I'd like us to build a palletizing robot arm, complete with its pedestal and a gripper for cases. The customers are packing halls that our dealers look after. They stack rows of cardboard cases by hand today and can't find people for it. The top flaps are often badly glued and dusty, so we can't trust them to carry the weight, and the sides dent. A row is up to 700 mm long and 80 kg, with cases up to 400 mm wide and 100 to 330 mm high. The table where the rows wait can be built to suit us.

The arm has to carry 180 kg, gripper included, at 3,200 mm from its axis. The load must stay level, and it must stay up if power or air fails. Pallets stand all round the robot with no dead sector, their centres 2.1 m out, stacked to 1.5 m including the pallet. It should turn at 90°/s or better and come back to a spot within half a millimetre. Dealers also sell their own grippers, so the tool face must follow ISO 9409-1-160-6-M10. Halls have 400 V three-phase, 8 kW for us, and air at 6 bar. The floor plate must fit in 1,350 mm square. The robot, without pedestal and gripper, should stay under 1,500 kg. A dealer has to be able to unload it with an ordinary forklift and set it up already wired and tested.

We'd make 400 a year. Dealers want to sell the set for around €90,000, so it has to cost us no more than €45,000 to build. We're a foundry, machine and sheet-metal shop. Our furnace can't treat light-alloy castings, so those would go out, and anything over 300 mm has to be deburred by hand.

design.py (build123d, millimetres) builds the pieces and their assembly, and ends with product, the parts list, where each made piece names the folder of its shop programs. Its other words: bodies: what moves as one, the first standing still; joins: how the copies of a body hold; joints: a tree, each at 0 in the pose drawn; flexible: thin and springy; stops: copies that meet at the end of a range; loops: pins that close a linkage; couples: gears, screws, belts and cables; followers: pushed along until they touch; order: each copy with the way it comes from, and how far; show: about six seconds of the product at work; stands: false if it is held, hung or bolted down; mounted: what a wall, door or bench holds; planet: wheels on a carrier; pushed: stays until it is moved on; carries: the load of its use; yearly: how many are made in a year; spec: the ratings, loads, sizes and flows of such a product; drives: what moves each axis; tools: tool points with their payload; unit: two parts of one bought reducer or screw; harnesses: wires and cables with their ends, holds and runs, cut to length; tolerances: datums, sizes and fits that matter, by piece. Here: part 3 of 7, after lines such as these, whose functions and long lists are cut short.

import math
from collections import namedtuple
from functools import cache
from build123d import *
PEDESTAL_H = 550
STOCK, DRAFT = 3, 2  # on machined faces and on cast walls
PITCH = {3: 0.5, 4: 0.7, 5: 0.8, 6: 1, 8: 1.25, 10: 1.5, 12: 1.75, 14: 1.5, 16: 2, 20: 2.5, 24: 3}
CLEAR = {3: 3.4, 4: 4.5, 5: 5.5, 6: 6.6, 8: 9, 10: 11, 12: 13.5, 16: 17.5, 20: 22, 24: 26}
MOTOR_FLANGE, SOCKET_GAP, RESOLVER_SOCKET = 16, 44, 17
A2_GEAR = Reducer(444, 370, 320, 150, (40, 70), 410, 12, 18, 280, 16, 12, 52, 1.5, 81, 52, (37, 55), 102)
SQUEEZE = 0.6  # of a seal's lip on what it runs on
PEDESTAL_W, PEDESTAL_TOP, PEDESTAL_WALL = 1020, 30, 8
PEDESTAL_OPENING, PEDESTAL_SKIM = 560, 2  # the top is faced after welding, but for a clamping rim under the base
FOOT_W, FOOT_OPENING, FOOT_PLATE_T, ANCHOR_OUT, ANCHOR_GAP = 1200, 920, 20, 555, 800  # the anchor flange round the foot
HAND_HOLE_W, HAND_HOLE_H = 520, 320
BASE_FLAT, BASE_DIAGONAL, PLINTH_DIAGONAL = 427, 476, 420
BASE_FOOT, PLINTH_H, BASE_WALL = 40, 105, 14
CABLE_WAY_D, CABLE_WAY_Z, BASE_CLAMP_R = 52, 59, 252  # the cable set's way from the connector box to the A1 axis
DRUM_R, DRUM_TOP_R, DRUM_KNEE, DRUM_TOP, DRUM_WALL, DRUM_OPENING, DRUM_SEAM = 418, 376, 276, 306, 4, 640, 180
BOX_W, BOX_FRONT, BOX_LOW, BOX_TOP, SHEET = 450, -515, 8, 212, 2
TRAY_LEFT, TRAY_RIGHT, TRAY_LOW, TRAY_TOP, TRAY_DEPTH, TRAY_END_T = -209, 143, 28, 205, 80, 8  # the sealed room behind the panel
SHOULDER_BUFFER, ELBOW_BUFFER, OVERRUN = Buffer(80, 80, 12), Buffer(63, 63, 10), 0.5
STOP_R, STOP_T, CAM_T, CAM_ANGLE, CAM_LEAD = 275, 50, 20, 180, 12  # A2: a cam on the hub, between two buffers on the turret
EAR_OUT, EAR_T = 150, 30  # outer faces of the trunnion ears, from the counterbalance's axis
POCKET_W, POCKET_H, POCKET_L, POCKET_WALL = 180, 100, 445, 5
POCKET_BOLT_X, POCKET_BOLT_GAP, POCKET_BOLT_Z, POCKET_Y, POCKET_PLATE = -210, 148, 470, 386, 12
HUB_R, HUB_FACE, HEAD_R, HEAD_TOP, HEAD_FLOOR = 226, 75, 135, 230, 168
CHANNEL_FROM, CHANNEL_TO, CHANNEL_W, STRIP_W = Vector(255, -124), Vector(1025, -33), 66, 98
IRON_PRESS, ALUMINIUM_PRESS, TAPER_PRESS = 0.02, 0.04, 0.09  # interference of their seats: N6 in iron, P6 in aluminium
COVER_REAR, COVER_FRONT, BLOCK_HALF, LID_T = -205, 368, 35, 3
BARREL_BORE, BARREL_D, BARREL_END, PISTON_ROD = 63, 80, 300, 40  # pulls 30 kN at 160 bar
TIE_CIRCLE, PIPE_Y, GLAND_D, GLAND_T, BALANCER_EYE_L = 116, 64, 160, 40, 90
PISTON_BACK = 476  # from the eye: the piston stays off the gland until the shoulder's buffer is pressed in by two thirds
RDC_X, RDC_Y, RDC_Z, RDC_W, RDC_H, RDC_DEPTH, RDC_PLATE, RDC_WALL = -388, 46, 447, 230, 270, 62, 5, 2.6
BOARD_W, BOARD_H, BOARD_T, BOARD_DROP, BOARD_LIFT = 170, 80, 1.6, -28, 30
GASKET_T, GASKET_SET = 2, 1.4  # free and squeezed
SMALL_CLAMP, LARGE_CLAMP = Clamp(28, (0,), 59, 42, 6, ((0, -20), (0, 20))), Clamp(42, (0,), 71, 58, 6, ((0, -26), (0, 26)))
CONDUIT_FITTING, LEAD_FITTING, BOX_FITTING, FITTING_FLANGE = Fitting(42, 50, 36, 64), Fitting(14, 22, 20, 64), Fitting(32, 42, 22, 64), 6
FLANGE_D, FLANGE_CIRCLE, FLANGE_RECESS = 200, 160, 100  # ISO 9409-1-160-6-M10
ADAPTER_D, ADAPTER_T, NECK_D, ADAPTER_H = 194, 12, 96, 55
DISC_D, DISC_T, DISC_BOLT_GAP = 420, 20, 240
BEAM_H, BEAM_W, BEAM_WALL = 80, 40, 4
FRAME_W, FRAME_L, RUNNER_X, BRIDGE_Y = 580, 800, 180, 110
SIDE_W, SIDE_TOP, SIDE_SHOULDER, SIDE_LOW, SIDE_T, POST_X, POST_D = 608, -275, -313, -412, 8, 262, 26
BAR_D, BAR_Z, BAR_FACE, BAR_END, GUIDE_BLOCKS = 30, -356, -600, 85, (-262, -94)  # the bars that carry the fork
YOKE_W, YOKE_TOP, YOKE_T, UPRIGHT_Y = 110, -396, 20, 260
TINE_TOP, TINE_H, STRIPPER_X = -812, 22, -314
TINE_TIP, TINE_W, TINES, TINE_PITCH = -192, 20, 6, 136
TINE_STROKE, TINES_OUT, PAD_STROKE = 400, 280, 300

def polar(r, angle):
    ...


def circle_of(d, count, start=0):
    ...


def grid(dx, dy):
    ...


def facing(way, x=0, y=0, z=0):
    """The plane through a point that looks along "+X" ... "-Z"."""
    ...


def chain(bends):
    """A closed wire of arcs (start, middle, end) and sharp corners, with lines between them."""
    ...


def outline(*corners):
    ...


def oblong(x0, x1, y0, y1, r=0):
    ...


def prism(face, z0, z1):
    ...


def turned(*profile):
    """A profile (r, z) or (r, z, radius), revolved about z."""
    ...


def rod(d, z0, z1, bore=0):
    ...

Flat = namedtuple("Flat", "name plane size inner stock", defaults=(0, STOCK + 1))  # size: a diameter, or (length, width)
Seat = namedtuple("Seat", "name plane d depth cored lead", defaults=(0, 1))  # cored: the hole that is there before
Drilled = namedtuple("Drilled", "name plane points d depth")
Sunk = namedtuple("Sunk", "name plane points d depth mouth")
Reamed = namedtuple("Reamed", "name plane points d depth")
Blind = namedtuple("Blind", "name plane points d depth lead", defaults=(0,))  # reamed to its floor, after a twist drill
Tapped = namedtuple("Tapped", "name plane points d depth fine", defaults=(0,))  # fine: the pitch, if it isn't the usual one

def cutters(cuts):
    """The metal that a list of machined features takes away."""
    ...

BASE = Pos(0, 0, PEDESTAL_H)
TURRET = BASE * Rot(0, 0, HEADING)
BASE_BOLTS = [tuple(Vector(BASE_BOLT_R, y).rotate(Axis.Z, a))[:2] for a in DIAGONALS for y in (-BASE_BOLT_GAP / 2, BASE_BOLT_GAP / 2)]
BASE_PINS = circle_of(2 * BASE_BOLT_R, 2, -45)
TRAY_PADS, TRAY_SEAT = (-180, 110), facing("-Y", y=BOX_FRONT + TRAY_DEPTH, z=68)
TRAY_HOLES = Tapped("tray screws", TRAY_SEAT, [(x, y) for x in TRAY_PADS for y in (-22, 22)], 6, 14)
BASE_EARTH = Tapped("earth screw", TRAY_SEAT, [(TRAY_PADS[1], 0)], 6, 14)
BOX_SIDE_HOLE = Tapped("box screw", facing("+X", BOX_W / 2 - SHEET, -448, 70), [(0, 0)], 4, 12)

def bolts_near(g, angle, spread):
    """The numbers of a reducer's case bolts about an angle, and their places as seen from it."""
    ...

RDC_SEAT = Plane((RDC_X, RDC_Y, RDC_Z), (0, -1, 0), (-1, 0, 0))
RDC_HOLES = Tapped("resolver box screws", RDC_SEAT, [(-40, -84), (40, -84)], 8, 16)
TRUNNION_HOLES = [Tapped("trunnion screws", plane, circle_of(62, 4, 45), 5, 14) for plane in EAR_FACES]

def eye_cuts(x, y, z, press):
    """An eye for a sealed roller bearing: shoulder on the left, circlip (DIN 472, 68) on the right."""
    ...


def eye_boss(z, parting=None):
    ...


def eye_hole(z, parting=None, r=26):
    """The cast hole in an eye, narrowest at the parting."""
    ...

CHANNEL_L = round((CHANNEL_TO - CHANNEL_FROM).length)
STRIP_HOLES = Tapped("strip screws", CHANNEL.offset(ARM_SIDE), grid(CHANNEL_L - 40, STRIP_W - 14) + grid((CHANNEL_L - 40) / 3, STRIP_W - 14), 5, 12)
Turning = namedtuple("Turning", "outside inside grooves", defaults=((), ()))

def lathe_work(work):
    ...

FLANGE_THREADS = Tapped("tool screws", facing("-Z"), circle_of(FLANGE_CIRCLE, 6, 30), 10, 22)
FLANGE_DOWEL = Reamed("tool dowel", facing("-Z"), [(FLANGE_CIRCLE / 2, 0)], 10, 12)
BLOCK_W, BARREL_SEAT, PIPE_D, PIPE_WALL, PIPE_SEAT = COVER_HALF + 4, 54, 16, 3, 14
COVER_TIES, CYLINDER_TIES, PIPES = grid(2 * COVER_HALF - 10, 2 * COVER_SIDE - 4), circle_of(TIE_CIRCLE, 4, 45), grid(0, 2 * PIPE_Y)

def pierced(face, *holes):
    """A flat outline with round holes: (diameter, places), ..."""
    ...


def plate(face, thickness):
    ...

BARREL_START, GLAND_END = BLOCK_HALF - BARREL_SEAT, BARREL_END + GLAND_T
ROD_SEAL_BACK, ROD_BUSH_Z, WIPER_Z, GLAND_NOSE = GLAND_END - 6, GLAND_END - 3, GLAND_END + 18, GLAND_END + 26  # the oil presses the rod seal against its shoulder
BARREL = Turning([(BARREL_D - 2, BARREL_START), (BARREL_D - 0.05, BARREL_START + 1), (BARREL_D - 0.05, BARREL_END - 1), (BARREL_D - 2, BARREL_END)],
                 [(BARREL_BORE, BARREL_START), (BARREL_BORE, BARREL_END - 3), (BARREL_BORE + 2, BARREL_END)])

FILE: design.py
GLAND = Turning([(BARREL_BORE - 2, BARREL_END - 15), (BARREL_BORE - 0.06, BARREL_END - 14), (BARREL_BORE - 0.06, BARREL_END), (GLAND_D - 2, BARREL_END), (GLAND_D, BARREL_END + 1),
                 (GLAND_D, GLAND_END - 1), (GLAND_D - 2, GLAND_END), (64, GLAND_END), (64, GLAND_NOSE - 1), (62, GLAND_NOSE)],
                [(51, BARREL_END - 15), (51, ROD_SEAL_BACK - 9), (50, ROD_SEAL_BACK - 8), (50, ROD_SEAL_BACK), (PISTON_ROD + 0.4, ROD_SEAL_BACK), (PISTON_ROD + 0.4, ROD_BUSH_Z),
                 (44, ROD_BUSH_Z), (44, WIPER_Z - 0.5), (45, WIPER_Z), (50, WIPER_Z), (50, GLAND_NOSE - 0.5), (51, GLAND_NOSE)],
                [(BARREL_BORE - 4.8, BARREL_END - 10, BARREL_END - 6)])
GLAND_PORTS = [Tapped("plug", facing(way, 0, side * (GLAND_D / 2 - 2), BARREL_END + 21), [(0, 0)], 10, 10, 1) for way, side in (("+Y", 1), ("-Y", -1))]
SERVICE_PORTS = Tapped("filling and gauge ports", facing("+Z", z=GLAND_END), PIPES, 10, 10, 1)
GLAND_JIG_HOLES = [Drilled("tie rods", facing("-Z", z=BARREL_END), CYLINDER_TIES, CLEAR[12], GLAND_T + 2),
                   Blind("pipe seats", facing("-Z", z=BARREL_END), PIPES, PIPE_D, PIPE_SEAT, 1), SERVICE_PORTS]
GLAND_CUTS = [Drilled("oil ways", facing("-Z", z=BARREL_END), PIPES, 8, 30),
              *[cut for port in GLAND_PORTS for cut in (Flat("port face", port.plane, 22), Drilled("oil way", port.plane, [(0, 0)], 6, 56), port)]]
GUIDE_RINGS, GUIDE_RING_W, GUIDE_RING_ROOT = (4, 30), 6, BARREL_BORE - 3.1  # the piston runs on these, clear of the barrel
PISTON = Turning([(BARREL_BORE - 2, -PISTON_BACK), (BARREL_BORE - 0.5, 1 - PISTON_BACK), (BARREL_BORE - 0.5, 39 - PISTON_BACK), (BARREL_BORE - 2, 40 - PISTON_BACK),
                  (PISTON_ROD, 40 - PISTON_BACK, 2), (PISTON_ROD, -BALANCER_EYE_L - 3), (PISTON_ROD - 2, -BALANCER_EYE_L)], (),
                 [(BARREL_BORE - 10, 16 - PISTON_BACK, 24 - PISTON_BACK), *[(GUIDE_RING_ROOT, z - PISTON_BACK, z + GUIDE_RING_W - PISTON_BACK) for z in GUIDE_RINGS]])  # measured from the eye
PISTON_HOLE = Tapped("stud for the eye", facing("+Z", z=-BALANCER_EYE_L), [(0, 0)], 24, 36)
BALANCER_EYE_CUTS = [*eye_cuts(0, 0, 0, IRON_PRESS), Flat("shank end", facing("+X", BALANCER_EYE_L), 54), Tapped("stud", facing("+X", BALANCER_EYE_L), [(0, 0)], 24, 35)]


def make_barrel():
    return lathe_work(BARREL)


def make_gland():
    with BuildPart() as gland:
        add(lathe_work(GLAND))
        add(cutters(GLAND_CUTS + GLAND_JIG_HOLES), mode=Mode.SUBTRACT)
    return gland.part


def make_piston_rod():
    with BuildPart() as piston:
        add(lathe_work(PISTON))
        add(cutters([PISTON_HOLE]), mode=Mode.SUBTRACT)
    return piston.part


# Each end of a pipe seals by an O-ring in a turned groove, against the side of its reamed seat.
PIPE_HALF, PIPE_RING = (BARREL_END - BLOCK_HALF) / 2 + PIPE_SEAT - 0.5, 5
PIPE_END = [(PIPE_D - 1, 0), (PIPE_D - 0.06, 0.5), (PIPE_D - 0.06, PIPE_SEAT + 1), (PIPE_D, PIPE_SEAT + 2)]  # from its tip
OIL_PIPE = Turning([*[(d, z - PIPE_HALF) for d, z in PIPE_END], *[(d, PIPE_HALF - z) for d, z in PIPE_END[::-1]]], [(PIPE_D - 2 * PIPE_WALL, z) for z in (-PIPE_HALF, PIPE_HALF)],
                   [(PIPE_D - 3.2, z - 1.4, z + 1.4) for z in (PIPE_RING - PIPE_HALF, PIPE_HALF - PIPE_RING)])


@cache
def make_oil_pipe():
    return lathe_work(OIL_PIPE)


@cache
def balancer_eye_casting():
    with BuildPart() as eye:
        add(eye_boss(0))
        add(Rot(0, 90, 0) * Rot(0, 0, 90) * turned((0, 30), (22, 30), (21, BALANCER_EYE_L + 2), (0, BALANCER_EYE_L + STOCK)))
        add(eye_hole(0), mode=Mode.SUBTRACT)
    return eye.part


def make_balancer_eye():
    with BuildPart() as eye:
        add(balancer_eye_casting())
        add(cutters(BALANCER_EYE_CUTS), mode=Mode.SUBTRACT)
    return eye.part


TRUNNION_SHOULDER = BLOCK_W + 2.2 - EAR_OUT
TRUNNION_PIN = Turning([(38, TRUNNION_SHOULDER - 30), (39.95, TRUNNION_SHOULDER - 28), (39.95, TRUNNION_SHOULDER), (47, TRUNNION_SHOULDER), (47.97, TRUNNION_SHOULDER + 0.5),
                        (47.97, 0), (76, 0), (76, 7), (74, 8)])
TRUNNION_PIN_CUTS = [*[Seat("counterbore", facing("+Z", x, y, 8), 10, 5, 0, 0) for x, y in TRUNNION_HOLES[0].points],
                     Drilled("screw holes", facing("+Z", z=3), TRUNNION_HOLES[0].points, CLEAR[5], 4)]


@cache
def make_trunnion_pin():
    with BuildPart() as pin:
        add(lathe_work(TRUNNION_PIN))
        add(cutters(TRUNNION_PIN_CUTS), mode=Mode.SUBTRACT)
    return pin.part


# ================================================================ plate, tube and sheet pieces
# A flange folds up from the edge a to b of its base (which lies to the left); its outline has x along that edge and y up from the bend.
Flange = namedtuple("Flange", "a b face")
Folding = namedtuple("Folding", "base flanges thickness radius")


def folded(work):
    t, r = work.thickness, work.radius
    with BuildPart() as piece:
        extrude(work.base, t, (0, 0, 1))
        for flange in work.flanges:
            a, along = Vector(flange.a), Vector(flange.b) - Vector(flange.a)
            out = along.normalized().cross(Vector(0, 0, 1))
            edge = Plane(a, along, out) * oblong(0, along.length, 0, t)
            add(Solid.revolve(edge, 90, Axis(a + Vector(0, 0, t + r), -along)))
            extrude(Plane(a + out * r + Vector(0, 0, t + r), along, out) * flange.face, t, out)
    return piece.part


def box_tube(w, h, wall, length):
    """Rectangular tube along x, about its middle."""
    with BuildPart() as tube:
        with BuildSketch(Plane.YZ):
            RectangleRounded(w, h, 1.5 * wall)
            RectangleRounded(w - 2 * wall, h - 2 * wall, 0.5 * wall, mode=Mode.SUBTRACT)
        extrude(amount=length / 2, both=True)
    return tube.part


def pedestal_foot_flat():
    anchors = grid(2 * ANCHOR_OUT, ANCHOR_GAP) + grid(ANCHOR_GAP, 2 * ANCHOR_OUT)
    with BuildSketch() as flat:
        RectangleRounded(FOOT_W, FOOT_W, 30)
        RectangleRounded(FOOT_OPENING, FOOT_OPENING, 60, mode=Mode.SUBTRACT)
    return pierced(flat.face(), (CLEAR[20], anchors))


def make_pedestal_foot():
    return plate(pedestal_foot_flat(), FOOT_PLATE_T)


WALL_H = PEDESTAL_H - PEDESTAL_TOP - FOOT_PLATE_T


def pedestal_wall_flat():
    return oblong(-PEDESTAL_W / 2, PEDESTAL_W / 2 - PEDESTAL_WALL, 0, WALL_H)


@cache
def make_pedestal_wall():
    return plate(pedestal_wall_flat(), PEDESTAL_WALL)


FRONT_CLAMP = Tapped("cable clamp", Plane((-248, 145, PEDESTAL_WALL), (0, 1, 0), (0, 0, 1)), LARGE_CLAMP.screws, 6, PEDESTAL_WALL + 3)
PEDESTAL_EARTH = Tapped("earth screw", facing("+Z", -154, 130, PEDESTAL_WALL), [(0, 0)], 8, PEDESTAL_WALL + 3)
HATCH_HOLES = Tapped("hatch screws", facing("+Z", 0, WALL_H / 2, PEDESTAL_WALL), grid(HAND_HOLE_W + 30, HAND_HOLE_H + 30) + grid(0, HAND_HOLE_H + 30), 6, PEDESTAL_WALL + 3)


def drilled_plate(face, thickness, cuts):
    with BuildPart() as piece:
        extrude(face, thickness, (0, 0, 1))
        add(cutters(cuts), mode=Mode.SUBTRACT)
    return piece.part


def make_pedestal_front():
    return drilled_plate(pedestal_wall_flat(), PEDESTAL_WALL, [FRONT_CLAMP, PEDESTAL_EARTH])


def pedestal_rear_flat():
    """With a hand hole to the A1 oil drain."""
    with BuildSketch() as flat:
        add(pedestal_wall_flat())
        with Locations((0, WALL_H / 2)):
            RectangleRounded(HAND_HOLE_W, HAND_HOLE_H, 60, mode=Mode.SUBTRACT)
    return flat.face()


def make_pedestal_rear():
    return drilled_plate(pedestal_rear_flat(), PEDESTAL_WALL, [HATCH_HOLES])


def hatch_flat():
    return pierced(oblong(-HAND_HOLE_W / 2 - 30, HAND_HOLE_W / 2 + 30, -HAND_HOLE_H / 2 - 30, HAND_HOLE_H / 2 + 30, 10), (7, HATCH_HOLES.points))


def make_hatch():
    return plate(hatch_flat(), SHEET)


PEDESTAL_CUTS = [Tapped("holding-down bolts", facing("+Z", z=PEDESTAL_TOP), BASE_BOLTS, 24, PEDESTAL_TOP + 7),
                 Blind("locating pins", facing("+Z", z=PEDESTAL_TOP), BASE_PINS, 12, 20)]
PEDESTAL_FACING = [Flat("mounting face", facing("+Z", z=PEDESTAL_TOP), 1100, 680, PEDESTAL_SKIM),
                   *[Flat("corner", facing("+Z", x, y, PEDESTAL_TOP), (330, 330), 0, PEDESTAL_SKIM) for x, y in grid(710, 710)]]


def pedestal_top_flat():
    return pierced(oblong(-PEDESTAL_W / 2, PEDESTAL_W / 2, -PEDESTAL_W / 2, PEDESTAL_W / 2), (PEDESTAL_OPENING, [(0, 0)]))


def make_pedestal_top():
    return drilled_plate(pedestal_top_flat(), PEDESTAL_TOP + PEDESTAL_SKIM, PEDESTAL_FACING + PEDESTAL_CUTS)


POCKET_SHIFT, POCKET_RISE = 48, 78  # the tube's middle, from the middle between its bolts


@cache
def make_fork_pocket():
    return box_tube(POCKET_H, POCKET_W, POCKET_WALL, POCKET_L)


def pocket_plate_flat():
    return pierced(oblong(-122, 192, -24, 116, 6), (CLEAR[20], grid(POCKET_BOLT_GAP, 0)))


@cache
def make_pocket_plate():
    return plate(pocket_plate_flat(), POCKET_PLATE)


# The connector panel, seen from outside: x to the right, y up from the mounting face
PANEL = BASE * facing("-Y", y=BOX_FRONT).location
MOTOR_SOCKET, MOTOR_SOCKET_L, DATA_SOCKET, DATA_SOCKET_L = (-166, 132), 120, (-104, 146), 93  # Han 24B and Han 16B, with their screws at 130 x 32 and 103 x 32
BUS_SOCKET, SPARE_SOCKETS, AIR_INLETS, EARTH_STUD = (72, 117), [(72, 76), (0, 174), (192, 186), (192, 150), (192, 114)], [(36, 174), (72, 174)], (126, 48)
TRAY_ENDS, PANEL_SCREW_UP = (TRAY_LEFT - TRAY_END_T / 2, TRAY_RIGHT + TRAY_END_T / 2), (42, 117, 192)
PANEL_SCREWS, ROOF_SCREWS, ROOF_SCREW_BACK = [(x, y) for x in TRAY_ENDS for y in PANEL_SCREW_UP], range(-115, 126, 48), 66


def connector_box_sheet():
    """Drawn from inside, so x is reversed."""
    half, top, bend, step = BOX_W / 2 - 2 * SHEET, BOX_TOP - 2 * SHEET, 2 * SHEET, 57
    flip = lambda places: [(-x, y) for x, y in places]
    reach = lambda x, z: -BOX_FRONT - bend - math.sqrt((DRUM_R + 3 - (z - PLINTH_H) * 0.2) ** 2 - x ** 2)  # up to the drum
    with BuildSketch() as panel:
        add(outline((-half, step), (-152, step, 3), (-152, BOX_LOW, 3), (half, BOX_LOW), (half, top), (-half, top)))
        for (x, y), long in ((MOTOR_SOCKET, MOTOR_SOCKET_L), (DATA_SOCKET, DATA_SOCKET_L)):
            with Locations((-x, y)):
                RectangleRounded(36, long - 8, 2, mode=Mode.SUBTRACT)
                with GridLocations(32, long + 10, 2, 2):
                    Circle(CLEAR[4] / 2, mode=Mode.SUBTRACT)
    face = pierced(panel.face(), (20.3, flip([BUS_SOCKET, *SPARE_SOCKETS, *AIR_INLETS])), (8.4, flip([EARTH_STUD])),
                   (CLEAR[4], flip(PANEL_SCREWS)))
    wide, high, deep = 2 * half - 4, top - 2, -BOX_FRONT - bend - BASE_FLAT - 6
    roof = Face(chain([[Vector(0, 0)], [Vector(wide, 0)], [Vector(wide, reach(half, top)), Vector(wide / 2, reach(0, top)), Vector(0, reach(half, top))]]))
    roof = pierced(roof, (5.5, [(wide / 2 + x, ROOF_SCREW_BACK - bend) for x in ROOF_SCREWS]))
    side = lambda low: [(low, 0), (high, 0), (high, reach(half, high), 2), (PLINTH_H + 3, reach(half, PLINTH_H), 2), (PLINTH_H + 3, deep, 2), (low, deep, 2)]
    side_screw = (high - BOX_SIDE_HOLE.plane.origin.Z, BOX_SIDE_HOLE.plane.origin.Y - BOX_FRONT - bend)
    return Folding(face, [Flange((half, BOX_LOW), (half, high), outline(*[(p[0] - BOX_LOW, *p[1:]) for p in side(BOX_LOW)])),
                          Flange((-half, high), (-half, step), pierced(outline(*[(high - p[0], *p[1:]) for p in side(step)]), (5.5, [side_screw]))),
                          Flange((half - 2, top), (2 - half, top), roof)], SHEET, SHEET)


def make_connector_box():
    return folded(connector_box_sheet())


TRAY = PANEL * Pos(0, 0, -TRAY_DEPTH)
TRAY_RIM, EARTH_BAR, EARTH_BAR_GAP = TRAY_DEPTH - SHEET - GASKET_SET, (-40, 184), 110
TRAY_FITTING = TRAY * Pos(0, CABLE_WAY_Z, SHEET + FITTING_FLANGE) * Rot(180, 0, 0)  # its neck reaches through the tray's back, into the base


def tray_sheet():
    """Back, floor and roof of the terminals' room; an end is welded on at each side."""
    low, top, long, bend = TRAY_LOW + 2 * SHEET, TRAY_TOP - 2 * SHEET, TRAY_RIGHT - TRAY_LEFT, 2 * SHEET
    wall = oblong(0, long, 0, TRAY_RIM - bend)
    face = pierced(oblong(TRAY_LEFT, TRAY_RIGHT, low, top), (7, [(x, y + TRAY_SEAT.origin.Z) for x, y in TRAY_HOLES.points + BASE_EARTH.points]),
                   (CLEAR[4], [(EARTH_BAR[0] + x, EARTH_BAR[1]) for x, _ in grid(EARTH_BAR_GAP, 0)]),
                   (BOX_FITTING.neck + 0.5, [(0, CABLE_WAY_Z)]), (CLEAR[6], [(x, CABLE_WAY_Z) for x, _ in grid(BOX_FITTING.pitch, 0)]))
    return Folding(face, [Flange((TRAY_LEFT, low), (TRAY_RIGHT, low), wall), Flange((TRAY_RIGHT, top), (TRAY_LEFT, top), wall)], SHEET, SHEET)


def make_terminal_tray():
    return folded(tray_sheet())


TRAY_END_HOLES = Tapped("panel screws", facing("+X", TRAY_RIM, 0, TRAY_END_T / 2), [(y, 0) for y in PANEL_SCREW_UP], 4, 12)
ROOF_STRIP_T = BOX_TOP - SHEET - TRAY_TOP
ROOF_STRIP_HOLES = Tapped("roof screws", facing("+Z", z=ROOF_STRIP_T), [(x, 0) for x in ROOF_SCREWS], 4, ROOF_STRIP_T + 2)

def tray_end_flat():
    return outline((0, TRAY_LOW, 2 * SHEET), (TRAY_RIM, TRAY_LOW), (TRAY_RIM, TRAY_TOP), (0, TRAY_TOP, 2 * SHEET))


@cache
def make_tray_end():
    return drilled_plate(tray_end_flat(), TRAY_END_T, [TRAY_END_HOLES])


def roof_strip_flat():
    return oblong(ROOF_SCREWS[0] - 12, ROOF_SCREWS[-1] + 12, -9, 9, 2)


def make_roof_strip():
    return drilled_plate(roof_strip_flat(), ROOF_STRIP_T, [ROOF_STRIP_HOLES])


def panel_gasket_flat():
    with BuildSketch() as flat:
        add(oblong(TRAY_LEFT - TRAY_END_T, TRAY_RIGHT + TRAY_END_T, TRAY_LOW - 3, TRAY_TOP + 3))
        add(oblong(TRAY_LEFT + 2, TRAY_RIGHT - 2, TRAY_LOW + 5, TRAY_TOP - 3, 2), mode=Mode.SUBTRACT)
    return pierced(flat.face(), (4, PANEL_SCREWS))  # the foam seals on the screws


def make_panel_gasket():
    return plate(panel_gasket_flat(), GASKET_T)


# The resolver box, from the middle of its plate: x to the right, y up, z to the rear
RDC = TURRET * RDC_SEAT.location
HOOD_SCREWS, BOARD_SCREWS = grid(RDC_W - 20, RDC_H - 20) + grid(RDC_W - 20, 0), grid(BOARD_W - 10, BOARD_H - 10)
BOARD_PLUGS, GLAND_Y = [-56, -28, 0, 28, 56], 84  # A1 to A4, and the data link
PEG_GAPS = [4.72] * 4 + [7.7]  # Micro-Fit 43045-0800; the data link, which brings the 24 V, has a 43045-1000, so that its plug fits no resolver's socket
BOARD_PEGS = [(x + side * gap / 2, BOARD_H / 2 - 4.68) for x, gap in zip(BOARD_PLUGS, PEG_GAPS) for side in (-1, 1)]
DATA_NETS = ["+24V", "GND", "TX+", "TX-", "RX+", "RX-", "GAUGE", "SCREEN"]


def resolver_nets(axis):
    return [*[f"{pair}{axis}{pole}" for pair in ("EXC", "SIN", "COS") for pole in "+-"], f"TEMP{axis}", "GND"]


def resolver_plate_flat():
    return pierced(oblong(-RDC_W / 2, RDC_W / 2, -RDC_H / 2, RDC_H / 2, 2), (CLEAR[8], RDC_HOLES.points), (16.2, [(x, GLAND_Y) for x in BOARD_PLUGS]))


RESOLVER_PLATE_CUTS = [Tapped("hood screws", facing("+Z", z=RDC_PLATE), HOOD_SCREWS, 4, RDC_PLATE + 2),
                       Tapped("board standoffs", facing("+Z", 0, BOARD_DROP, RDC_PLATE), BOARD_SCREWS, 3, RDC_PLATE + 2)]


def make_resolver_plate():
    with BuildPart() as piece:
        extrude(resolver_plate_flat(), RDC_PLATE, (0, 0, 1))
        add(cutters(RESOLVER_PLATE_CUTS), mode=Mode.SUBTRACT)
    return piece.part


def hood_form(wall=0):
    """The inside of the resolver box's hood, with its slanted underside; with a wall, the outside."""
    half, high, top = RDC_W / 2 - 18 + wall, RDC_H / 2 - 12, RDC_DEPTH - 6 + wall
    with BuildPart() as form:
        extrude(Plane.YZ * outline((-high - 1.25 * wall, 0), (high + 1.03 * wall, 0), (high + 1.03 * wall - 0.25 * top, top), (0.75 * top - high - 1.25 * wall, top)), half, both=True)
        draft(form.faces().filter_by(Plane.YZ), Plane.XY, 5)
        fillet(form.edges().filter_by_position(Axis.Z, 1, RDC_DEPTH), 9 + wall)
    return form.part


HOOD_HOLES = Drilled("screw holes", facing("+Z", z=RDC_WALL), HOOD_SCREWS, 5, 4)


def make_resolver_hood():
    with BuildPart() as hood:
        add(hood_form(RDC_WALL))
        extrude(oblong(-RDC_W / 2, RDC_W / 2, -RDC_H / 2, RDC_H / 2), RDC_WALL)
        add([hood_form(), *cutters([HOOD_HOLES])], mode=Mode.SUBTRACT)
    return hood.part


def hood_gasket_flat():
    with BuildSketch() as flat:
        Rectangle(RDC_W, RDC_H)
        RectangleRounded(RDC_W - 36, RDC_H - 24, 9, mode=Mode.SUBTRACT)
    return pierced(flat.face(), (5, HOOD_SCREWS))


def make_hood_gasket():
    return plate(hood_gasket_flat(), GASKET_T)


def make_resolver_board():
    return plate(pierced(oblong(-BOARD_W / 2, BOARD_W / 2, -BOARD_H / 2, BOARD_H / 2), (3.2, BOARD_SCREWS), (3, BOARD_PEGS)), BOARD_T)


CAM_SPREAD = 86
CAM_BOLTS, CAM_POINTS = bolts_near(A2_GEAR, CAM_ANGLE, CAM_SPREAD)
CAM_HOLES = Drilled("case bolts", facing("+Z", z=CAM_T), CAM_POINTS, 12.5, CAM_T + 2)


def stop_cam_flat():
    """An arc under nine of the A2 case bolts, with a tooth whose flanks meet the buffers squarely."""
    inner, outer, tip = A2_GEAR.body / 2 + 2, HUB_R, STOP_R + SHOULDER_BUFFER.d / 2 - 5
    arc = lambda r, start, finish: [polar(r, a) for a in (start, (start + finish) / 2, finish)]
    return Face(chain([arc(outer, -CAM_SPREAD, -CAM_LEAD), arc(tip, -CAM_LEAD, CAM_LEAD), arc(outer, CAM_LEAD, CAM_SPREAD), arc(inner, CAM_SPREAD, -CAM_SPREAD)]))


def make_stop_cam():
    with BuildPart() as cam:
        extrude(stop_cam_flat(), CAM_T, (0, 0, 1))
        add(cutters([CAM_HOLES]), mode=Mode.SUBTRACT)
    return cam.part


# The junction for the tool's lines, on the wrist's conduit clamp: x to the left, y up
JUNCTION_T, JUNCTION_HALF, JUNCTION_OUT, JUNCTION_ROW = 5, 16, 20, (58, 88, 120)  # supply, fieldbus, air
JUNCTION_CLIP = Tapped("clip screw", Plane(Pos(0, 14, JUNCTION_T) * Rot(0, 0, 180)), [(0, 0)], 4, JUNCTION_T + 2)


def junction_sheet():
    low, top = JUNCTION_ROW[0] - 16, JUNCTION_ROW[-1] + 18
    face = pierced(outline((2 - JUNCTION_HALF, -36, 5), (JUNCTION_HALF, -36, 5), (JUNCTION_HALF, top, 5), (-JUNCTION_HALF, top), (-JUNCTION_HALF, low), (2 - JUNCTION_HALF, low)),
                   (CLEAR[LARGE_CLAMP.screw], LARGE_CLAMP.screws))
    wall = pierced(outline((0, 0), (top - low, 0), (top - low, 2 * JUNCTION_OUT, 8), (0, 2 * JUNCTION_OUT, 8)),
                   *[(d + 0.3, [(top - y, JUNCTION_OUT)]) for d, y in zip((16, 16, 20), JUNCTION_ROW)])
    return Folding(face, [Flange((-JUNCTION_HALF, top), (-JUNCTION_HALF, low), wall)], JUNCTION_T, JUNCTION_T)


def make_junction_bracket():
    with BuildPart() as bracket:
        add(folded(junction_sheet()))
        add(cutters([JUNCTION_CLIP]), mode=Mode.SUBTRACT)
    return bracket.part


def channel_strip_flat():
    return pierced(oblong(-CHANNEL_L / 2, CHANNEL_L / 2, -STRIP_W / 2, STRIP_W / 2, 6), (CLEAR[5], STRIP_HOLES.points))


def make_channel_strip():
    return plate(channel_strip_flat(), SHEET)


# ================================================================ fork gripper: tines slide under a row of cases and a bar presses it down;
# over the pallet they draw back under the stripper plate, which leaves the cases in place
DISC_LOW = -ADAPTER_H - DISC_T
FRAME_TOP = DISC_LOW - BEAM_W
FRAME_MID, END_Y = FRAME_TOP - BEAM_H / 2, (FRAME_L - BEAM_W) / 2
DRAIN_WAY = 26  # through adapter and disc to the A4 oil drain
ADAPTER = Turning([(NECK_D - 2, -ADAPTER_H), (NECK_D, 1 - ADAPTER_H), (NECK_D, -ADAPTER_T, 5), (ADAPTER_D - 2, -ADAPTER_T), (ADAPTER_D, 1 - ADAPTER_T), (ADAPTER_D, -1),
                   (ADAPTER_D - 2, 0), (FLANGE_RECESS - 0.04, 0), (FLANGE_RECESS - 0.04, 5), (FLANGE_RECESS - 2, 6)], [(DRAIN_WAY, -ADAPTER_H), (DRAIN_WAY, 6)])
ADAPTER_HOLES = Drilled("tool screws", facing("-Z", z=-ADAPTER_T), FLANGE_THREADS.points, CLEAR[10], ADAPTER_T + 1)
NECK_HOLES = Tapped("gripper screws", facing("-Z", z=-ADAPTER_H), circle_of(70, 6), 12, 30)
NECK_DOWELS = Blind("gripper dowels", NECK_HOLES.plane, circle_of(70, 2, 90), 12, 16)  # these carry the torque of A4, and are reamed with the disc screwed on
ADAPTER_CUTS = [NECK_HOLES, ADAPTER_HOLES]
ADAPTER_DOWEL = Blind("tool dowel", facing("+Z"), FLANGE_DOWEL.points, 10, 6.5)  # so that the dowel can't drop out
DISC_BOLTS = grid(DISC_BOLT_GAP, 2 * BRIDGE_Y)
DISC_CLAMP = Tapped("conduit clamp", facing("+Z", 125, 0, DISC_T), SMALL_CLAMP.screws, 6, DISC_T + 3)
DISC_CUTS = [DISC_CLAMP, Reamed("dowel holes", facing("+Z", z=DISC_T), NECK_DOWELS.points, NECK_DOWELS.d, DISC_T + 2),
             Drilled("bolt holes", facing("+Z", z=DISC_T), [*NECK_HOLES.points, *DISC_BOLTS], CLEAR[12], DISC_T + 1)]


def make_tool_adapter():
    with BuildPart() as adapter:
        add(lathe_work(ADAPTER))
        add(cutters([*ADAPTER_CUTS, ADAPTER_DOWEL, NECK_DOWELS]), mode=Mode.SUBTRACT)
    return adapter.part


def gripper_disc_flat():
    return pierced(Face(Wire.make_circle(DISC_D / 2)), (DRAIN_WAY, [(0, 0)]))


def make_gripper_disc():
    return drilled_plate(gripper_disc_flat(), DISC_T, DISC_CUTS)


ROD_PITCH, AIR_PORT, AIR_PORT_PITCH = 1.5, 13.16, 1.337  # M16 x 1.5 on the rods; ports G1/4
AirCylinder = namedtuple("AirCylinder", "bore side length cap holes screw collar rod reach thread thread_l stroke")
FORK_CYLINDER = AirCylinder(50, 65, 106 + TINE_STROKE, 33, 46.5, 8, 40, 20, 37, 16, 32, TINE_STROKE)  # ISO 15552
PAD_CYLINDER = FORK_CYLINDER._replace(length=106 + PAD_STROKE, reach=90, thread_l=44, stroke=PAD_STROKE)  # ISO 15552, with a long rod
SHELF_TOP, PAD_X, PAD_GUIDE_GAP, PAD_GUIDE_D, PAD_GUIDE_L, FORK_CYLINDER_AT = -284, -268, 330, 20, 485, (70, -335)
PRESS_TOP, PRESS_L, PRESS_W, PRESS_T, PAD_T = SHELF_TOP - PAD_CYLINDER.reach - 13, FRAME_L - 100, 60, 20, 20  # the foam evens out the cases' heights
# A double-ended shock absorber stops the fork: the rod lug meets one plunger, and a striker on two rods the other
DAMPER_AT, DAMPER_D, DAMPER_L, DAMPER_STROKE, DAMPER_NOSE = (-FORK_CYLINDER_AT[0], FORK_CYLINDER_AT[1]), 20, 120, 25, 15
STOP_ROD_D, STOP_ROD_GAP, STOP_ROD_L = 16, 64, TINE_STROKE + DAMPER_L + 2 * DAMPER_NOSE
BACKING_W, BACKING_L, BACKING_T, RAIL_STRIP_T = 66, 90, 10, 6  # steel in the box sections, which leads a screw's pull into their side walls
CARRIER_X, TINE_SCREW_GAP = BAR_FACE - YOKE_W + BEAM_H / 2 + 4, 48
TINE_ROW = [TINE_PITCH * (k - (TINES - 1) / 2) for k in range(TINES)]
Beam = namedtuple("Beam", "w h length cuts")


def wall_holes(name, inner, outer, points, d, access):
    """Screw holes in one wall of a box section, and access holes in the wall opposite."""
    return [Drilled(name, inner, points, CLEAR[d], BEAM_WALL + 2), Drilled("access holes", outer, points, access, BEAM_WALL + 2)]


BEAM_TOP, BEAM_LOW, FLAT_TOP, FLAT_LOW = [facing(way, z=side * high / 2) for high in (BEAM_H, BEAM_W) for way, side in (("+Z", 1), ("-Z", -1))]
PLUG_L, PLUG_W, PLUG_H, PLUG_SCREW_X = 70, 30, 66, 235  # the blocks that shut the end beams and steady the posts
PLUG_X, PLUG_Y = (FRAME_W - PLUG_L) / 2, (PLUG_W - BEAM_W) / 2 + BEAM_WALL
PLUG_SCREWS = Drilled("post block screws", facing("-Y", y=-BEAM_W / 2), grid(2 * PLUG_SCREW_X, 50), CLEAR[5], BEAM_WALL + 2)
POST_BLOCK_CUTS = [*[Seat("post bore", facing(end, POST_X - PLUG_X, -PLUG_Y, side * PLUG_H / 2), POST_D + 0.2, PLUG_H / 2 + 1, 0, 0) for end, side in (("+Z", 1), ("-Z", -1))],
                   Tapped("screws", facing("-Y", PLUG_SCREW_X - PLUG_X, -PLUG_W / 2), grid(0, 50), 5, 14)]
END_BEAM = Beam(BEAM_W, BEAM_H, FRAME_W, [*wall_holes("post screws", BEAM_TOP, BEAM_LOW, grid(2 * POST_X, 0), 12, POST_D + 0.5), PLUG_SCREWS])  # the posts pass through the lower wall
RUNNER = Beam(BEAM_W, BEAM_H, FRAME_L - 2 * BEAM_W, [])
# The clips on the runner beside the valves: its side, their place along and up it, and their turn
CLIP_HOLES = [Tapped("clip screw", Plane(facing(way, x, int(way[0] + "1") * BEAM_W / 2, z).location * Rot(0, 0, turn)), [(0, 0)], 4, BEAM_WALL + 2)
              for way, x, z, turn in (("+Y", -200, 16, 90), ("+Y", -100, -18, 0), ("-Y", -200, 16, 90), ("-Y", -100, -18, 180), ("-Y", 40, -18, 180))]
CLIP_RUNNER = RUNNER._replace(cuts=CLIP_HOLES)
BRIDGE = Beam(BEAM_H, BEAM_W, 2 * RUNNER_X + BEAM_W, wall_holes("disc bolts", FLAT_TOP, FLAT_LOW, grid(DISC_BOLT_GAP, 0), 12, 26))
FORK_UPRIGHT = Beam(BEAM_W, BEAM_H, YOKE_TOP - YOKE_T - TINE_TOP - BEAM_W, [Drilled("vent holes", PLUG_SCREWS.plane, grid(180, 0), 10, BEAM_WALL + 2)])
TINE_RAIL = Beam(BEAM_H, BEAM_W, 2 * TINE_ROW[-1] + 40, wall_holes("tine screws", FLAT_LOW, FLAT_TOP, [(x, y) for x in TINE_ROW for _, y in grid(0, TINE_SCREW_GAP)], 8, 15))
PRESS_BAR_HOLES = Sunk("guide screws", facing("-Z"), grid(PAD_GUIDE_GAP, 0), CLEAR[10], PRESS_T + 2, 22.4)


@cache
def make_post_block():
    with BuildPart() as block:
        Box(PLUG_L, PLUG_W, PLUG_H)
        add(cutters(POST_BLOCK_CUTS), mode=Mode.SUBTRACT)
    return block.part


def beam(b):
    with BuildPart() as piece:
        add(box_tube(b.w, b.h, BEAM_WALL, b.length))
        if b.cuts:
            add(cutters(b.cuts), mode=Mode.SUBTRACT)
    return piece.part


@cache
def make_end_beam():
    return beam(END_BEAM)


def make_runner():
    return beam(RUNNER)


def make_clip_runner():
    return beam(CLIP_RUNNER)


@cache
def make_bridge():
    return beam(BRIDGE)


@cache
def make_fork_upright():
    return beam(FORK_UPRIGHT)


def make_tine_rail():
    return beam(TINE_RAIL)


def backing_plate_flat():
    return pierced(oblong(-BACKING_L / 2, BACKING_L / 2, -BACKING_W / 2, BACKING_W / 2, 5), (CLEAR[12], [(0, 0)]))


@cache
def make_backing_plate():
    return plate(backing_plate_flat(), BACKING_T)


def rail_strip_flat():
    """A ladder with a rung over each tine."""
    with BuildSketch() as flat:
        RectangleRounded(TINE_RAIL.length, BACKING_W, 3)
        with GridLocations(TINE_PITCH, 0, TINES - 1, 1):
            RectangleRounded(TINE_PITCH - 40, BACKING_W - 20, 10, mode=Mode.SUBTRACT)
    return pierced(flat.face(), (CLEAR[8], TINE_RAIL.cuts[0].points))


def make_rail_strip():
    return plate(rail_strip_flat(), RAIL_STRIP_T)


def press_bar_flat():
    return pierced(oblong(-PRESS_L / 2, PRESS_L / 2, -PRESS_W / 2, PRESS_W / 2, 6), (CLEAR[16], [(0, 0)]))


def make_press_bar():
    return drilled_plate(press_bar_flat(), PRESS_T, [PRESS_BAR_HOLES])


VALVES_AT, DECK_T = (-250, -290), 6


def valve_deck_flat():
    return pierced(oblong(-FRAME_W / 2 + 2, -RUNNER_X, 12 - END_Y, VALVES_AT[1] + 55, 5), (CLEAR[6], [(VALVES_AT[0], VALVES_AT[1] + dy) for dy in (-42, 42)]))


def make_valve_deck():
    return plate(valve_deck_flat(), DECK_T)


SIDE_RADIUS, SIDE_TAB = 10, 38  # the posts stand this far behind a side plate's outer face
SIDE_Y, GUIDE_W, GUIDE_H, GUIDE_T, GUIDE_BOLTS = END_Y + SIDE_TAB, 84, 90, 50, grid(48, 60)
BAR_Y = SIDE_Y + GUIDE_T / 2


def side_plate_sheet():
    """Seen from inside, y up from the tool flange."""
    half, tab, top = SIDE_W / 2, 2 * (SIDE_W / 2 - POST_X), SIDE_TOP - SIDE_T - SIDE_RADIUS
    face = outline((-half, SIDE_LOW, 3), (half, SIDE_LOW, 3), (half, top), (half - tab, top), (half - tab, SIDE_SHOULDER, 4), (tab - half, SIDE_SHOULDER, 4), (tab - half, top), (-half, top))
    hole = SIDE_TAB - SIDE_T - SIDE_RADIUS
    lug = pierced(outline((0, 0), (tab, 0), (tab, hole + 22, 6), (0, hole + 22, 6)), (CLEAR[12], [(tab / 2, hole)]))
    return Folding(face, [Flange((half, top), (half - tab, top), lug), Flange((tab - half, top), (-half, top), lug)], SIDE_T, SIDE_RADIUS)


FRONT_PLATE_HOLES, REAR_PLATE_HOLES = [Drilled("guide block bolts", facing("+Z", z=SIDE_T), [(hand * x + dx, BAR_Z + dy) for x in GUIDE_BLOCKS for dx, dy in GUIDE_BOLTS], CLEAR[8], SIDE_T + 2)
                                       for hand in (-1, 1)]


def side_plate(holes):
    with BuildPart() as piece:
        add(folded(side_plate_sheet()))
        add(cutters([holes]), mode=Mode.SUBTRACT)
    return piece.part


def make_front_side_plate():
    return side_plate(FRONT_PLATE_HOLES)


def make_rear_side_plate():
    return side_plate(REAR_PLATE_HOLES)


POST_WALL = 6


@cache
def make_long_post():
    return plate(pierced(Face(Wire.make_circle(POST_D / 2)), (POST_D - 2 * POST_WALL, [(0, 0)])), FRAME_TOP - BEAM_WALL - SIDE_TOP)


# A guide block: z along its bar, y up, x away from the side plate. Its bolts are tightened with the fork run in, which sets the bars parallel.
BUSH_D, BUSH_L = 40, 50  # compact linear ball bearing ISO 10285, series 1, against a shoulder; its thin drawn cup takes its size from the seat
GUIDE_HOLES = Drilled("bolt holes", facing("+X", GUIDE_T / 2 - 8), [(y, z) for z, y in GUIDE_BOLTS], CLEAR[8], GUIDE_T - 7)
GREASE_HOLE = Tapped("grease nipple", facing("+Y", y=GUIDE_H / 2), [(0, 0)], 6, 8)
GREASE_CUTS = [Drilled("grease way", GREASE_HOLE.plane, [(0, 0)], 4, (GUIDE_H - BUSH_D) / 2 + 2), GREASE_HOLE]
GUIDE_BLOCK_CUTS = [Seat("bearing seat", facing("+Z", z=GUIDE_W / 2), BUSH_D, (GUIDE_W + BUSH_L) / 2, 0, 0.5), Seat("bar way", facing("-Z", z=-GUIDE_W / 2), BAR_D + 2, (GUIDE_W - BUSH_L) / 2 + 1, 0, 0.5),
                    *[Seat("counterbore", facing("+X", GUIDE_T / 2, y, z), 15, 8, 0, 0) for y, z in GUIDE_HOLES.points], GUIDE_HOLES]


@cache
def make_guide_block():
    with BuildPart() as block:
        Box(GUIDE_T, GUIDE_H, GUIDE_W)
        add(cutters(GUIDE_BLOCK_CUTS + GREASE_CUTS), mode=Mode.SUBTRACT)
    return block.part


# A bar's shoe on the yoke: x along the bar from the shoe's face, z up from the yoke
SHOE_L, SHOE_W, SHOE_H, SHOE_FOOT, SHOE_T, BAR_SOCKET = 70, 70, 70, 30, 40, 30
SHOE_HOLES = Tapped("shoe screws", facing("-Z", -SHOE_L / 2), grid(48, 50), 10, 21)
BAR_SEAT = facing("+X", 0, 0, BAR_Z - YOKE_TOP)
SHOE_CUTS = [Flat("step", facing("+Z", -SHOE_T - 20, 0, SHOE_FOOT), (40, SHOE_W + 24), 0, SHOE_H - SHOE_FOOT), Seat("bar socket", BAR_SEAT, BAR_D + 0.02, BAR_SOCKET, 0, 0.5),
             Drilled("bar screw", BAR_SEAT, [(0, 0)], CLEAR[12], SHOE_T + 2), SHOE_HOLES]
GUIDE_BAR_L = BAR_END - BAR_FACE + BAR_SOCKET
GUIDE_BAR_HOLES = [Tapped("end screw", plane, [(0, 0)], 12, 26) for plane in (facing("-Z"), facing("+Z", z=GUIDE_BAR_L))]
PAD_GUIDE_HOLE = Tapped("end screw", facing("-Z"), [(0, 0)], 10, 24)


@cache
def make_bar_shoe():
    return drilled_plate(oblong(-SHOE_L, 0, -SHOE_W / 2, SHOE_W / 2), SHOE_H, SHOE_CUTS)


@cache
def make_guide_bar():
    return drilled_plate(Face(Wire.make_circle(BAR_D / 2)), GUIDE_BAR_L, GUIDE_BAR_HOLES)


@cache
def make_pad_guide():
    return drilled_plate(Face(Wire.make_circle(PAD_GUIDE_D / 2)), PAD_GUIDE_L, [PAD_GUIDE_HOLE])


YOKE_HOLES = Drilled("shoe screws", facing("+Z", -SHOE_L / 2, 0, YOKE_T), [(x, y + side * BAR_Y) for side in (-1, 1) for x, y in SHOE_HOLES.points], 12, YOKE_T + 2)


def yoke_flat():
    return oblong(-YOKE_W, 0, -BAR_Y - SHOE_W / 2 - 4, BAR_Y + SHOE_W / 2 + 4, 6)


def make_yoke():
    return drilled_plate(yoke_flat(), YOKE_T, [YOKE_HOLES])


ROD_LUG_T, ROD_NUT_ROOM = 12, 10  # the lug's face lies between two nuts, this far from the rod's shoulder
STOP_RODS = [(DAMPER_AT[0] + x, DAMPER_AT[1]) for x, _ in grid(STOP_ROD_GAP, 0)]
STOP_ROD_HOLES = [Tapped("end screw", plane, [(0, 0)], 8, 22) for plane in (facing("-Z"), facing("+Z", z=STOP_ROD_L))]
STRIKER_T = 10


def rod_lug_flat():
    """Seen from the cases. The hole between the stop rods takes a bar that stops the fork sooner, for rows narrower than its stroke."""
    near, far, top = STOP_RODS[0][0] - 16, FORK_CYLINDER_AT[0] + 22, FORK_CYLINDER_AT[1] + 22
    return pierced(outline((near - 30, YOKE_TOP), (far + 30, YOKE_TOP), (far, top, 14), (near, top, 14)), (CLEAR[16], [FORK_CYLINDER_AT]), (CLEAR[8], [*STOP_RODS, DAMPER_AT]))


def make_rod_lug():
    return plate(rod_lug_flat(), ROD_LUG_T)


@cache
def make_stop_rod():
    return drilled_plate(Face(Wire.make_circle(STOP_ROD_D / 2)), STOP_ROD_L, STOP_ROD_HOLES)


def striker_flat():
    return pierced(oblong(-STOP_ROD_GAP / 2 - 11, STOP_ROD_GAP / 2 + 11, -12, 12, 8), (CLEAR[8], grid(STOP_ROD_GAP, 0)))


def make_striker():
    return plate(striker_flat(), STRIKER_T)


TINE_HOLES = Tapped("tine screws", facing("+Y", z=TINE_W / 2), grid(TINE_SCREW_GAP, 0), 8, TINE_H + 3)


def tine_flat():
    """From the middle of the rail's underside."""
    tip = TINE_TIP - CARRIER_X
    return outline((-BEAM_H / 2, 0, 2), (-BEAM_H / 2, -TINE_H, 8), (tip - 330, -TINE_H, 200), (tip, -12, 2), (tip, -6, 2), (tip - 24, 0, 40))


@cache
def make_tine():
    return drilled_plate(tine_flat(), TINE_W, [TINE_HOLES])


# The stripper plate, seen from the cases: its top is folded into a shelf for the hold-down, and the fork's cylinder stands on its face.
STRIPPER_T, STRIPPER_RADIUS, THRUST_T, PAD_BUSH_SCREWS = 6, 8, 6, circle_of(43, 4, 45)
STRIPPER_HALF, SHELF_HALF = SIDE_Y - SIDE_T, 345
SHELF = Plane((0, SHELF_TOP, PAD_X - STRIPPER_X), (1, 0, 0), (0, 1, 0))
STRIPPER_HOLES = [*[Drilled("guide block bolts", facing(way, side * STRIPPER_HALF, BAR_Z, GUIDE_BLOCKS[0] - STRIPPER_X), GUIDE_HOLES.points, CLEAR[8], STRIPPER_T + 2)
                    for way, side in (("+X", 1), ("-X", -1))],
                  Drilled("fork cylinder screws", facing("-Z", *FORK_CYLINDER_AT), grid(FORK_CYLINDER.holes, FORK_CYLINDER.holes), CLEAR[8], STRIPPER_T + 2),
                  Drilled("pad cylinder screws", SHELF, grid(PAD_CYLINDER.holes, PAD_CYLINDER.holes), CLEAR[8], STRIPPER_T + 2),
                  Drilled("bush screws", SHELF, [(x + dx, dy) for x, _ in grid(PAD_GUIDE_GAP, 0) for dx, dy in PAD_BUSH_SCREWS], 6, STRIPPER_T + 2)]
DRIVE_OPENINGS = [(FORK_CYLINDER.collar + 0.5, [FORK_CYLINDER_AT]), (DAMPER_D + 0.5, [DAMPER_AT]), (STOP_ROD_D + 6, STOP_RODS)]


def stripper_sheet():
    bend = STRIPPER_T + STRIPPER_RADIUS
    half, low, top, rod_at = STRIPPER_HALF - bend, TINE_TOP + 6, SHELF_TOP - bend, PAD_X - STRIPPER_X - bend
    high, knee = top - 8 - low, SIDE_LOW - low
    face = pierced(oblong(-half, half, low, top), *DRIVE_OPENINGS)
    side = [(0, 0), (high, 0), (high, 80, 6), (knee, 80, 20), (knee - 110, 22, 60), (0, 22, 6)]
    shelf = pierced(outline((0, 0), (2 * SHELF_HALF, 0), (2 * SHELF_HALF, rod_at + 38, 6), (0, rod_at + 38, 6)), (PAD_CYLINDER.collar + 0.5, [(SHELF_HALF, rod_at)]),
                    (PAD_GUIDE_D + 3, [(SHELF_HALF + x, rod_at) for x, _ in grid(PAD_GUIDE_GAP, 0)]))
    return Folding(face, [Flange((half, low), (half, low + high), outline(*side)), Flange((-half, low + high), (-half, low), outline(*[(high - p[0], *p[1:]) for p in side])),
                          Flange((SHELF_HALF, top), (-SHELF_HALF, top), shelf)], STRIPPER_T, STRIPPER_RADIUS)


def make_stripper():
    with BuildPart() as piece:
        add(folded(stripper_sheet()))
        add(cutters(STRIPPER_HOLES), mode=Mode.SUBTRACT)
    return piece.part


def thrust_plate_flat():
    """Behind the stripper, it ties the fork's cylinder to the shock absorber."""
    (x, y), c = FORK_CYLINDER_AT, FORK_CYLINDER
    return pierced(oblong(STOP_RODS[0][0] - 22, x + 38, y - 40, y + 36, 6), *DRIVE_OPENINGS, (CLEAR[c.screw], [(x + dx, y + dy) for dx, dy in grid(c.holes, c.holes)]))


def make_thrust_plate():
    return plate(thrust_plate_flat(), THRUST_T)


def hold_down_pad_flat():
    return pierced(press_bar_flat(), (36, [(0, 0)]))


def make_hold_down_pad():
    return plate(hold_down_pad_flat(), PAD_T)


# ================================================================ bought parts
HEAD_D = {3: 5.5, 4: 7, 5: 8.5, 6: 10, 8: 13, 10: 16, 12: 18, 16: 24}
KEY_AF = {3: 2.5, 4: 3, 5: 4, 6: 5, 8: 6, 10: 8, 12: 10, 16: 14}
HEX_AF = {3: 5.5, 4: 7, 5: 8, 6: 10, 8: 13, 10: 16, 12: 18, 16: 24, 20: 30, 24: 36}
LUG_T = 1  # a ring terminal under a nut or a screw's head
NUT_H = {4: 3.2, 5: 4.7, 6: 5.2, 8: 6.8, 10: 8.4, 12: 10.8, 16: 14.8}


def hexagon(af, z0, z1):
    return prism(outline(*circle_of(af / math.cos(math.radians(30)), 6)), z0, z1)


def unit(solids, less=()):
    """A bought part, from the plain solids that make up its outside."""
    with BuildPart() as part:
        add(list(solids))
        if less:
            add(list(less), mode=Mode.SUBTRACT)
    return part.part


def thread(d, z0, z1, places=((0, 0),), male=False, pitch=None):
    return [{"male": male, "d": d, "pitch": pitch or PITCH[d], "from": [x, y, z0], "to": [x, y, z1]} for x, y in places]


def spread(solid, places):
    return [Pos(*p) * solid for p in places]


@cache
def cap_screw(d, length):
    r = HEAD_D[d] / 2
    return unit([turned((0, -length), (d / 2, -length), (d / 2, 0), (r, 0), (r, 0.9 * d), (r - 0.1 * d, d), (0, d))], [hexagon(KEY_AF[d], 0.45 * d, d)])


@cache
def button_screw(d, length):
    r, high = {4: 3.8, 5: 4.75, 6: 5.25, 8: 7}[d], 0.55 * d
    return unit([turned((0, -length), (d / 2, -length), (d / 2, 0), (r, 0), (r, 0.15 * high), (0.85 * r, 0.55 * high), (0.45 * r, high), (0, high))], [hexagon(0.62 * d, 0.3 * high, high)])


@cache
def sunk_screw(d, length):
    return unit([turned((0, -length), (d / 2, -length), (d / 2, -0.62 * d), (1.12 * d, 0), (0, 0))], [hexagon(KEY_AF[d] - 1, -0.4 * d, 0)])


@cache
def hex_bolt(d, length):
    return unit([rod(d, -length, 0), hexagon(HEX_AF[d], 0, 0.625 * d)])


@cache
def nut(d):
    return unit([hexagon(HEX_AF[d], 0, NUT_H[d])], [rod(d, 0, NUT_H[d])])


@cache
def thin_nut(d, high, af=None):
    return unit([hexagon(af or HEX_AF[d], 0, high)], [rod(d, 0, high)])


@cache
def lock_nut(d):
    high = max(NUT_H[d] + 0.3 * d, 5)
    return unit([hexagon(HEX_AF[d], 0, NUT_H[d]), rod(0.9 * HEX_AF[d], 0, high)], [rod(d, 0, high)])


@cache
def dome_nut():
    return unit([hexagon(10, 0, 5), turned((0, 5), (4.75, 5), (4.75, 12, 4.5), (0, 12))], [rod(6, 0, 8)])


@cache
def ring(bore, d, z0, z1):
    return unit([rod(d, z0, z1, bore)])


def dowel(d, length):
    """Tolerance m6."""
    return ring(0, d + 0.02, 0, length)


def pin_flats(d, length):
    """What is ground off one side of a flat-sided pin."""
    return prism(outline((0.1 * d, -0.525 * d), (0.35 * d, 0), (0.1 * d, 0.525 * d), (0.6 * d, 0.525 * d), (0.6 * d, -0.525 * d)), 0, length)


def flat_sided_dowel(d, shank, head):
    """A shank m6 under a head g6, which bears only toward +y and -y."""
    r = d / 2
    pin = turned((0, -shank), (r - 0.5, -shank), (r + 0.01, 1 - shank), (r + 0.01, 0), (r - 0.005, 0), (r - 0.005, head - 1.5), (r - 0.5, head), (0, head))
    return unit([pin], [Rot(0, 0, a) * pin_flats(d, head) for a in (0, 180)])


def locating_pin(*across):
    """DIN 6321, 20 g6 on a shank of 12 n6; the flat-sided form bears only toward +y and -y."""
    pin = turned((0, -18), (5.5, -18), (6.01, -17), (6.01, 0), (9.99, 0), (9.99, 16), (8.4, 22), (0, 22))
    return unit([pin], [Rot(0, 0, a) * pin_flats(20, 22) for a in across])


@cache
def o_ring(bore, cord):
    with BuildPart() as seal:
        Torus((bore + cord) / 2, cord / 2)
    return seal.part


@cache
def lip_seal(bore, d, wide):
    a, b = bore / 2 - SQUEEZE, d / 2 + 0.1
    return unit([turned((a, 0), (b, 0), (b, wide), (b - 1.5, wide), (b - 1.5, 2), (a + 1.5, 2), (a + 1.5, wide - 1), (a, wide - 1))])


@cache
def screw_plug(d, long):
    return unit([rod(d, -long, 0), rod(d + 5, 0, 3)], [hexagon(0.45 * d, -2, 3)])


@cache
def taper_plug():
    return unit([rod(14, -10, 0)], [hexagon(7, -5, 0)])


# ---------------------------------------------------------------- servo motors: flange face on z = 0, shaft up, sockets toward +x
def motor_inside(m):
    """The radius of the stator's seat, and where stator, brake and resolver lie."""
    stator_end = -0.62 * (m.length - m.brake_more)
    return m.circle / 2 - HEAD_D[m.bolt] / 2 - 8, (-32, stator_end), (stator_end - 8, 44 - m.length), (34 - m.length, 12 - m.length)


def motor_sockets(m):
    return [(m.side / 2 + m.socket / 2 + 5, y, m.socket_z) for y in (-SOCKET_GAP / 2, SOCKET_GAP / 2)]
